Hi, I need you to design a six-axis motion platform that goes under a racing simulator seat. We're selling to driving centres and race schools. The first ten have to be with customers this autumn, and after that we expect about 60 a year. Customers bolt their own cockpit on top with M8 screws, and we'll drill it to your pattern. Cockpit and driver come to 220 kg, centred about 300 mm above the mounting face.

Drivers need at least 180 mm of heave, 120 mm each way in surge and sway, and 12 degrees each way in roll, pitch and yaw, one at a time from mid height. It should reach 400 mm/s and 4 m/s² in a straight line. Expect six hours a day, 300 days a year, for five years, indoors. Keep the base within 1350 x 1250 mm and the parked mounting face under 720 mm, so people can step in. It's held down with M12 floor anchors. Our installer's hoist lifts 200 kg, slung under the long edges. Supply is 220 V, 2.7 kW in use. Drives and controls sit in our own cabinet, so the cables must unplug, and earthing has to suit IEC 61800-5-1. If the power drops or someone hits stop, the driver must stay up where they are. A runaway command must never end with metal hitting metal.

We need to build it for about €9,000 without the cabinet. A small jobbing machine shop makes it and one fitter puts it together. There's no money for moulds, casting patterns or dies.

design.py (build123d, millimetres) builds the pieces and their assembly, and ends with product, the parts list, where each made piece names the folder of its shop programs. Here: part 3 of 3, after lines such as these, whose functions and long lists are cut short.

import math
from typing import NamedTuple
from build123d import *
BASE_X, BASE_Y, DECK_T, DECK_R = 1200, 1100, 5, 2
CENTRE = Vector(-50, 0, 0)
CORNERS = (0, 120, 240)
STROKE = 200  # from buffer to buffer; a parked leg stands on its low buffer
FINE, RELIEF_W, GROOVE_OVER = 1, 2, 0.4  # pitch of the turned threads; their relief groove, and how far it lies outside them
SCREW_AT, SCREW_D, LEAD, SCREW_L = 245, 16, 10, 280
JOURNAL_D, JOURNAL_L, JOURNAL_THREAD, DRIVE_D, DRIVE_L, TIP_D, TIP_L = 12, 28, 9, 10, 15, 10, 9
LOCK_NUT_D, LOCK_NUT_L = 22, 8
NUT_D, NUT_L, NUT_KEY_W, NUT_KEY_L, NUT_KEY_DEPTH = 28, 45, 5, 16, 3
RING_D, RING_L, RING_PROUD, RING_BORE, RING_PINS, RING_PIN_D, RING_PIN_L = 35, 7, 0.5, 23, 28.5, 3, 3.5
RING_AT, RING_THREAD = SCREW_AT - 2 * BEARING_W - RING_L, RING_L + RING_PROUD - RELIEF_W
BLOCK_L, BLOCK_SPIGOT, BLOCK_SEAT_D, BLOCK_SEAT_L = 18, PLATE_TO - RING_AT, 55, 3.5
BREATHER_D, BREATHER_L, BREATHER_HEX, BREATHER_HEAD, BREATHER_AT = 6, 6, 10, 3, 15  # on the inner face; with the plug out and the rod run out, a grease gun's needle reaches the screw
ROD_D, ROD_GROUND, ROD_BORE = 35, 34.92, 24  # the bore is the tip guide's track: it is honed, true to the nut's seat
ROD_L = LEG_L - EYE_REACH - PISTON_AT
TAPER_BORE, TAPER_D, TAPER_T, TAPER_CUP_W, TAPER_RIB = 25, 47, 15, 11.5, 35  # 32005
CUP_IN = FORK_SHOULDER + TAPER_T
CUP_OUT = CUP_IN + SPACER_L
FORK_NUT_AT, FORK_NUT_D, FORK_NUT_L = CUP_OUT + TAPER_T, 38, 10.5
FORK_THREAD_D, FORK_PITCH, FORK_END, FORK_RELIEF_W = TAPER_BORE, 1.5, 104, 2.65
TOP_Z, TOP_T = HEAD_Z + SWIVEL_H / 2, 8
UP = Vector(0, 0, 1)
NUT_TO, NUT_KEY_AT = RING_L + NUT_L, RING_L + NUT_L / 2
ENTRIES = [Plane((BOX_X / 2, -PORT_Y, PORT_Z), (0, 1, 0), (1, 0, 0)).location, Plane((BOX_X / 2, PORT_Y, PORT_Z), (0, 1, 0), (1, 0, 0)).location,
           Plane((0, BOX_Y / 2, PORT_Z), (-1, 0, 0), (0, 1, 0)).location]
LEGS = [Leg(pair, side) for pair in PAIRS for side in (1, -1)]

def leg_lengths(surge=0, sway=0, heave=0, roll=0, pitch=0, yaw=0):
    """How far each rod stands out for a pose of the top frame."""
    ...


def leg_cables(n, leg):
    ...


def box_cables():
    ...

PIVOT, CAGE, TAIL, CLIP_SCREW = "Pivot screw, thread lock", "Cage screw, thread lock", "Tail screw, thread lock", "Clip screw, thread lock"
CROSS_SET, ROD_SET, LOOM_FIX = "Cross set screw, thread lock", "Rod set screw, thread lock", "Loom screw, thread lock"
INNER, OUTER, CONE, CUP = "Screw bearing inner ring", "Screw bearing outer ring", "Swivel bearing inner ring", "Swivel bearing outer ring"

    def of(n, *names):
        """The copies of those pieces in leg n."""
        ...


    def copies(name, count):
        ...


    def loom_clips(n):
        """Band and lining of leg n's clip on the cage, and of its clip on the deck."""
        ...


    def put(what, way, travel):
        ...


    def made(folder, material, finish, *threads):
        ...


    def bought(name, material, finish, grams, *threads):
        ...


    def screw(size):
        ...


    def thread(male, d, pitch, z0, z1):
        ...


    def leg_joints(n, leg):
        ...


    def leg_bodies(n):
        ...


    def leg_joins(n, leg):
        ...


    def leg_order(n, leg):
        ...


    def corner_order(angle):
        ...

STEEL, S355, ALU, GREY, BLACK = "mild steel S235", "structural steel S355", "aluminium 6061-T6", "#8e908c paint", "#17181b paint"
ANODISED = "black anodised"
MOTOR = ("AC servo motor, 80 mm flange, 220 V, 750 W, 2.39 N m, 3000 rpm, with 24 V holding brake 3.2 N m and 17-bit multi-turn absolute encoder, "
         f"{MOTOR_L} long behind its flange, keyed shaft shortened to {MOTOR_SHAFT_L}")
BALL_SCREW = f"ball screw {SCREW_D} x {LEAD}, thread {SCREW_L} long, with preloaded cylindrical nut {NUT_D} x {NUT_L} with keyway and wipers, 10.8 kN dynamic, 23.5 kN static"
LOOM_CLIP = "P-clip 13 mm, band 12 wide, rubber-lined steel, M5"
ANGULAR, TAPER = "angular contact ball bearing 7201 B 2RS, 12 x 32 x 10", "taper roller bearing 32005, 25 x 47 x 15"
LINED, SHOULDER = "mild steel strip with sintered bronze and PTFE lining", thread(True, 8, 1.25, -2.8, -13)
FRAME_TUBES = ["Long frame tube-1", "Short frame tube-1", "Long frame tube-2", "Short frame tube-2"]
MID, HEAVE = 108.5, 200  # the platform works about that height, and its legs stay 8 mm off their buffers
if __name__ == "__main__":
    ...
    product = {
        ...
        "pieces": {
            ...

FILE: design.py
            "Rib": made("rib", STEEL, GREY),
            "Seat bar": made("seat_bar", STEEL, GREY),
            "Anchor plate": made("anchor_plate", STEEL, GREY),
            "Seat plate": made("seat_plate", STEEL, BLACK),
            "Seat clevis": made("seat_clevis", "structural steel S690", BLACK),
            "Cross": made("cross", "steel C45", "blackened steel"),
            "Trunnion": made("trunnion", "alloy steel 42CrMo4", "bright steel"),
            "Tail fork": made("tail_fork", S355, "blackened steel"),
            "Cage plate": made("cage_plate", STEEL, BLACK),
            "Coupling housing": made("coupling_housing", ALU, ANODISED),

            "Bearing block": made("bearing_block", ALU, ANODISED, thread(False, RING_D, FINE, -BLOCK_SPIGOT, RING_THREAD - BLOCK_SPIGOT)),
            "Bearing ring": made("locking_ring", "steel C45", "blackened steel", thread(True, RING_D, FINE, 0, RING_L)),
            "Piston lock ring": made("locking_ring", "steel C45", "blackened steel", thread(True, RING_D, FINE, 0, RING_L)),
            "Barrel": made("barrel", "aluminium 6063-T6", "anodised aluminium"),
            "Front cap": made("front_cap", ALU, ANODISED),
            "Low buffer": made("buffer", "TPU", "black rubber"),
            "High buffer": made("buffer", "TPU", "black rubber"),
            "Tip guide": made("tip_guide", "acetal (POM)", "white plastic"),
            "Rod": made("rod", "steel C45", "chrome", thread(False, RING_D, FINE, 0, RING_THREAD)),
            "Rod eye": made("rod_eye", "steel C45", "blackened steel"),
            "Eye pin": made("eye_pin", "alloy steel 42CrMo4", "bright steel"),
            "Swivel fork": made("swivel_fork", "alloy steel 42CrMo4", "blackened steel", thread(True, FORK_THREAD_D, FORK_PITCH, FORK_NUT_AT, FORK_END)),
            "Bearing spacer": made("bearing_spacer", "steel C45", "bright steel"),
            "Swivel block": made("swivel_block", ALU, ANODISED),
            "Top frame": made("top_frame", S355, "#3a3d44 paint"),
            "Junction box": made("junction_box", "steel DC01", BLACK),
            "Box lid": made("box_lid", "steel DC01", BLACK),
            "Servo motor": bought(MOTOR, "aluminium", BLACK, 2200),
            "Servo motor rotor": bought(MOTOR, "steel", "bright steel", 700),
            "Motor key": bought("parallel key DIN6885 A 6 x 6 x 14, steel C45", "steel C45", "bright steel", 3.6),
            "Screw key": bought("parallel key DIN6885 A 3 x 3 x 10, steel C45", "steel C45", "bright steel", 0.7),
            "Coupling": bought("single disc coupling 44 x 34.5 with clamp hubs, keyed bores 19 and 10, 10 N m", "aluminium", "aluminium", 120),
            "Ball screw": bought(BALL_SCREW, "bearing steel", "bright steel", 432, thread(True, JOURNAL_D, FINE, -JOURNAL_L, JOURNAL_THREAD - JOURNAL_L)),
            "Ball nut": bought(BALL_SCREW, "bearing steel", "grey steel", 140),
            INNER: bought(ANGULAR, "bearing steel 100Cr6", "ground steel", 11),
            OUTER: bought(ANGULAR, "bearing steel 100Cr6", "ground steel", 26),
            "Lock nut": bought("slotted bearing lock nut M12x1, self-locking, 22 x 8", "steel", "blackened steel", 14, thread(False, JOURNAL_D, FINE, 0, LOCK_NUT_L)),
            CONE: bought(TAPER, "bearing steel 100Cr6 ring and rollers, pressed steel cage", "ground steel", 74),
            CUP: bought(TAPER, "bearing steel 100Cr6", "ground steel", 36),
            "Cross bush": bought("flanged composite bush 10 x 12 x 7, flange 18", LINED, "tin-plated steel", 2.9),
            "Tail bush": bought("flanged composite bush 10 x 12 x 7, flange 18", LINED, "tin-plated steel", 2.9),
            "Eye bush": bought("flanged composite bush 12 x 14 x 7, flange 20", LINED, "tin-plated steel", 3.4),
            "Rod bush": bought("wrapped composite bush 35 x 39 x 15", LINED, "tin-plated steel", 26),
            "Wiper": bought("metal-cased rod wiper 35 x 45 x 5/7, NBR", "rubber NBR", "black rubber", 9),
            "Guide band": {**bought("split piston guide band 50 x 46.9 x 4, 1.55 thick, filled acetal", "acetal (POM)", "white plastic", 1.3), "flexible": True},
            "Magnet ring": bought("split piston magnet ring for a 50 mm cylinder, 49 x 45 x 4, ferrite bonded in rubber, magnetised radially", "rubber NBR with ferrite", "dark grey plastic", 4.2),
            "Breather plug": bought("sintered bronze breather plug M6 x 6, flat hexagon head, 10 across", "sintered bronze", "bronze", 3, thread(True, BREATHER_D, 1, -BREATHER_L, 0)),
            "Limit switch": bought("drop-in magnetic cylinder switch for a T-slot, NPN, normally closed, 24 V, with clamp screw and lead", "PA6", "black plastic", 1.5),
            "Power plug": bought("keyed servo power plug, 4 + 2 pins, 250 V 16 A", "PA6", "black plastic", 25),
            "Encoder plug": bought("keyed servo encoder plug, 7 pins, shielded", "PA6", "black plastic", 15),
            "Dust cap": bought("push-in end cap for a 47 mm bore, NBR", "rubber NBR", "black rubber", 5.5),
            PIVOT: bought("shoulder screw 10 x 40, M8, ISO 7379, 12.9", "alloy steel 12.9", "blackened steel", 38.9, SHOULDER),
            "Tip circlip": bought("shaft circlip DIN 471 10 x 1, groove 9.6 x 1.1", "spring steel", "blackened spring steel", 0.43),
            "Pin circlip": bought("shaft circlip DIN 471 12 x 1, groove 11.5 x 1.1", "spring steel", "blackened spring steel", 0.5),
            "Bore circlip": bought("bore circlip DIN 472 47 x 1.75, groove 49.5 x 1.85", "spring steel", "blackened spring steel", 6.5),
            "Swivel nut": bought("slotted bearing lock nut M25x1.5, self-locking, 38 x 10.5", "steel", "blackened steel", 45, thread(False, FORK_THREAD_D, FORK_PITCH, 0, FORK_NUT_L)),
            "Rod pin": bought("slotted spring pin ISO 8752 6 x 32, heavy duty, 26.04 kN", "spring steel", "oiled spring steel", 4.2),
            "Seat dowel": {"bought": "ISO2338 6x12"},
            "Frame dowel": {"bought": "ISO2338 6x16"},
            "Seat screw": screw("ISO10642 M8x25"),
            "Frame screw": screw("ISO10642 M8x20"),
            CAGE: screw("ISO7380 M5x14"),
            TAIL: screw("ISO7380 M5x14"),
            CROSS_SET: screw("ISO4026 M4x6"),
            ROD_SET: screw("ISO4026 M4x6"),
            LOOM_FIX: screw("ISO7380 M5x8"),
            "Deck clip screw": screw("ISO7380 M5x8"),
            CLIP_SCREW: screw("ISO7380 M5x16"),
            "Motor screw": screw("ISO4762 M6x20"),
            "Cap screw": screw("ISO4762 M6x20"),
            "Tie screw": screw("ISO4762 M6x75"),
            "Terminal screw": screw("ISO7380 M5x14"),
            "Earth screw": {"bought": "ISO7380 M5x8"},
            "Lid screw": screw("TAPPING 3.5x9.5"),
            "Earth lug": bought("crimp ring terminal M5, bare, 4-6 mm2", "copper, tinned", "tin", 1.4),
            "Toothed lock washer": bought("toothed lock washer DIN 6797 A, M5", "spring steel", "zinc steel", 0.2),
            "Earth stud": {"bought": "ISO4762 M6x20"},  # the deck is masked from the powder round it
            "Earth washer": {"bought": "ISO7089 M6"},
            "Earth nut": {"bought": "ISO7040 M6"},
            "Cable clip": bought("rubber-lined steel cable clip for a 6 mm bundle, 12 wide, for an M5 screw", "zinc steel", "black rubber", 5.1),
            "Loom clip": bought(LOOM_CLIP, "zinc steel", "zinc steel", 6.1),
            "Loom clip lining": {**bought(LOOM_CLIP, "rubber", "black rubber", 1.4), "flexible": True},
            "Cable entry": bought("split push-in cable entry grommet for a 32 mm hole, closes round 8 cables with their plugs on, with strain relief", "TPE", "black rubber", 9),
            "Power socket": bought("keyed square-flange panel socket MS3102A28-15P, shell 28, 35 poles of size 16, 500 V, 13 A lasting, 22 A briefly", "aluminium", "nickel", 95),
            "Signal socket": bought("keyed square-flange panel socket MS3112E22-55P, shell 22, 55 poles of size 20, 600 V 7.5 A", "aluminium", "nickel", 45),
            "Socket screw": {"bought": "ISO7380 M3x8"},
            "Clinch nut": {"bought": "CLINCH M3"},
            "Terminal block": bought("push-in terminal block with bridges and screw flanges, 24 poles of 4 clamp points each, 400 V 16 A", "PA6 V0", "grey plastic", 140),
        },
        "bodies": {
            "base": ["Deck-1"],
            **{name: members for n in range(6) for name, members in leg_bodies(n).items()},
            "top frame": ["Top frame-1", *copies("Swivel block", 3), *copies("Frame screw", 12), *copies("Frame dowel", 6), *copies(CUP, 12), *copies("Bore circlip", 12), *copies("Dust cap", 6)],
        },
        # Medium thread locker goes on every screw and on both locking rings, which are tightened to 30 N m. A swivel nut is tightened to 100 N m on its cones and their spacer.
        # The bearings are push fits, clamped by their nuts and rings. Bushes and wipers are sold oversize, and are drawn as pressed in.
        "joins": [
            # MAG stitch welds under the deck
            *[[copy, "Deck-1", "weld"] for copy in FRAME_TUBES + copies("Rib", 2) + copies("Seat bar", 6)],
            *[[a, b, "weld"] for a, b in zip(FRAME_TUBES, FRAME_TUBES[1:] + FRAME_TUBES[:1])],
            *[[copy, tube, "weld"] for copy in copies("Rib", 2) for tube in copies("Short frame tube", 2)],
            *[[f"Anchor plate-{k + 1}", FRAME_TUBES[q], "weld"] for k in range(4) for q in (k - 1, k)],
            *[join for n, leg in enumerate(LEGS) for join in leg_joins(n, leg)],
            *[[copy, f"Swivel block-{k // 2 + 1}", "press"] for k, copy in enumerate(copies("Frame dowel", 6))],
            *[[copy, "Junction box-1", "snap"] for copy in copies("Cable entry", 3)],
            *[[copy, "Junction box-1", "press"] for copy in copies("Clinch nut", 8)],
        ],
        # The buffers are the only stops: the passive joints stay free in all 64 mixes of the legs' ends, even with all six buffers squeezed 5 mm.
        # Each range is the most that those mixes ask of that one joint; the legs cannot bring a foot to full roll and full pitch at once.
        "joints": [
            *[joint for n, leg in enumerate(LEGS) for joint in leg_joints(n, leg)],
            {"name": "head roll 1", "type": "hinge", "on": "fork 1", "moves": "top frame", "at": LEGS[0].head + LEGS[0].outward * CUP_IN, "axis": LEGS[0].outward, "range": [-55, 42]},
        ],
        # The other five forks close their loops, each in its two bearings
        "loops": [{"between": [f"fork {n + 1}", "top frame"], "at": leg.head + leg.outward * at, "axis": leg.outward}
                  for n, leg in enumerate(LEGS) if n for at in (CUP_IN - TAPER_T / 2, CUP_OUT + TAPER_T / 2)],
        # A rod that spins also winds its nut, by 0.03 mm a degree, which the controller takes out
        "couples": [{"follows": f"screw {n + 1}", "drive": f"leg {n + 1}.slide", "ratio": -360 / LEAD, "between": of(n, "Ball screw", "Ball nut"), "unit": True} for n in range(6)],
        "stops": [{"joint": f"leg {n + 1}.slide", "at": at, "between": of(n, *pair)} for n in range(6) for at, pair in ((0, ("Rod", "Low buffer")), (STROKE, ("Rod", "High buffer")))],
        # 2.39 N m on a 10 mm lead at 85 % gives 1275 N, and three times that at peak; 3000 rpm gives 500 mm/s
        "drives": [{"joint": f"leg {n + 1}.slide", "by": of(n, "Servo motor", "Servo motor rotor"), "rated": 1275, "peak": 3825, "speed": 500, "brake": True} for n in range(6)],
        "tools": [{"on": "Top frame-1", "at": CENTRE + UP * (TOP_Z + TOP_T), "payload_kg": 220}],
        # The cabinet holds a 25 A breaker with residual-current trip, the six drives with their motor overload trips, the fused 24 V supply,
        # the controller, the safety relay and the stop button, which cuts the drives' mains and drops the brakes.
        # Rails, all from the cabinet:
        #   motor phases: drives 1 to 6 on 220 V AC, 5 A each rated and 15 A at peak; power socket (18 poles), power cable (4 x 0.75 mm2 with earth), power plug
        #   brakes: 24 V DC, 0.5 A each, from each drive's brake output; power socket (12 poles), two more cores of the power cable
        #   encoders: 5 V DC, 0.2 A each, data to each drive's encoder input, and 3.6 V from the drive's back-up cell, which keeps the turn count;
        #     signal socket (36 poles, and 3 for the shields), encoder cable, encoder plug. A lost count is taken up again on the low buffers
        #   limit switches: 24 V DC, 10 mA each, to the two travel inputs of each drive; signal socket (15 poles), terminal block (51 clamp points), one lead each.
        #     One pole brings the 24 V back to the safety relay, so a lost supply stops the drives. The switches are normally closed, so a broken lead reads as a trip. Each start proves all twelve: every leg creeps onto both of its switches.
        #     A drive's soft limits brake its leg to the working stroke, 8 mm off the buffers, whatever the controller asks. A switch beyond them stops it whatever the encoder counts;
        #     only in homing, which also parks it, does a leg creep on to its low buffer.
        #     A switch lifts out of its slot when a leg is changed
        #   earth: power socket (2 poles), terminal block (9 clamp points), earth lug on a bare spot of the box, screwed into the deck; each leg by its motor's power cable.
        #     For the drives' leakage current, a second conductor of 10 mm2 runs from the cabinet to the deck's earth stud (IEC 61800-5-1)
        # All four cables of a leg are drag-chain types (7.5 diameters' radius in motion), wrapped into one loom from the clip on the cage to the box.
        "cables": [*[cable for n, leg in enumerate(LEGS) for cable in leg_cables(n, leg)], *box_cables()],
        "order": [
            {"group": "base", "steps": [{"put": ["Deck-1"]}, *[put([copy], -UP, 30) for copy in FRAME_TUBES], put(copies("Rib", 2), -UP, 30),
                                        put(copies("Seat bar", 6), -UP, 30), put(copies("Anchor plate", 4), -UP, 30), put(["Earth stud-1"], -UP, 30)]},
            {"put": ["@base"]}, put(["Earth washer-1"], UP, 25), put(["Earth nut-1"], UP, 25),
            *[step for n in range(6) for step in ({"group": f"seat {n + 1}", "steps": [{"put": of(n, "Seat plate")}, put(of(n, "Seat clevis"), UP, 10)]}, put([f"@seat {n + 1}"], UP, 30))],
            put(copies("Seat screw", 24), UP, 30), put(copies("Seat dowel", 12), UP, 15),
            {"group": "box", "steps": [{"put": ["Junction box-1"]}, put(copies("Clinch nut", 8), [1, 0, 0], 5), *[put([f"Cable entry-{k + 1}"], Plane(p).z_dir, 10) for k, p in enumerate(ENTRIES)],
                                       put(["Power socket-1", "Signal socket-1"], [-1, 0, 0], 15), put(copies("Socket screw", 8), [-1, 0, 0], 25)]},
            put(["@box"], UP, 20), put(["Terminal block-1", "Earth lug-1"], UP, 75), put(["Toothed lock washer-1"], UP, 75),
            put([*copies("Terminal screw", 2), "Earth screw-1"], UP, 80),
            *[put(loom_clips(n)[1], UP, 20) for n in range(6)], put(copies("Deck clip screw", 6), UP, 20),
            put(["Box lid-1"], UP, 20), put(["Lid screw-1", "Lid screw-4"], [1, 0, 0], 12), put(["Lid screw-2", "Lid screw-3"], [-1, 0, 0], 12),
            # A jig props the legs until the top frame is screwed down, and props the frame when a leg is changed
            *[step for n, leg in enumerate(LEGS) for step in leg_order(n, leg)],
            *[step for angle in CORNERS for step in corner_order(angle)],
            put(["Top frame-1"], UP, 30), put(copies("Frame screw", 12), UP, 30), put(copies("Frame dowel", 6), UP, 20),
            *[put(of(n, "Power plug", "Encoder plug"), -leg.out, 12) for n, leg in enumerate(LEGS)],
        ],
        "show": [{"move": {f"leg {n + 1}.slide": out for n, out in enumerate(leg_lengths(**pose))}, "seconds": seconds} for pose, seconds in (
            (dict(heave=MID), 0.7), (dict(heave=MID, surge=70, pitch=-12), 0.7), (dict(heave=MID, surge=-70, pitch=12), 0.9),
            (dict(heave=MID, sway=70, roll=12), 0.8), (dict(heave=MID, sway=-70, roll=-12), 0.9), (dict(heave=MID, yaw=15), 0.7),
            (dict(heave=MID, yaw=-15), 0.8), (dict(heave=MID + HEAVE / 2), 0.6), (dict(heave=0), 0.8))],
        # The dowels' holes are reamed through both pieces once these are screwed together, and the rod pin's is drilled through rod and eye once these are pressed together
        "tolerances": {"together": [["Seat plate", "Deck"], ["Top frame", "Swivel block"], ["Rod", "Rod eye"]],
                       "Rod": {"datums": [[(NUT_D + ROD_BORE) / 4, 0, NUT_TO], [-NUT_D / 2, 0, NUT_KEY_AT]],
                               "features": [{"at": [ROD_BORE / 2, 0, ROD_L / 2], "size": "H8", "position": 0.2, "ra": 0.8}]}},
        "spec": {"grams": 166000, "size": [BASE_X, BASE_Y, 644], "volts": 220, "watts": 2700},
    }
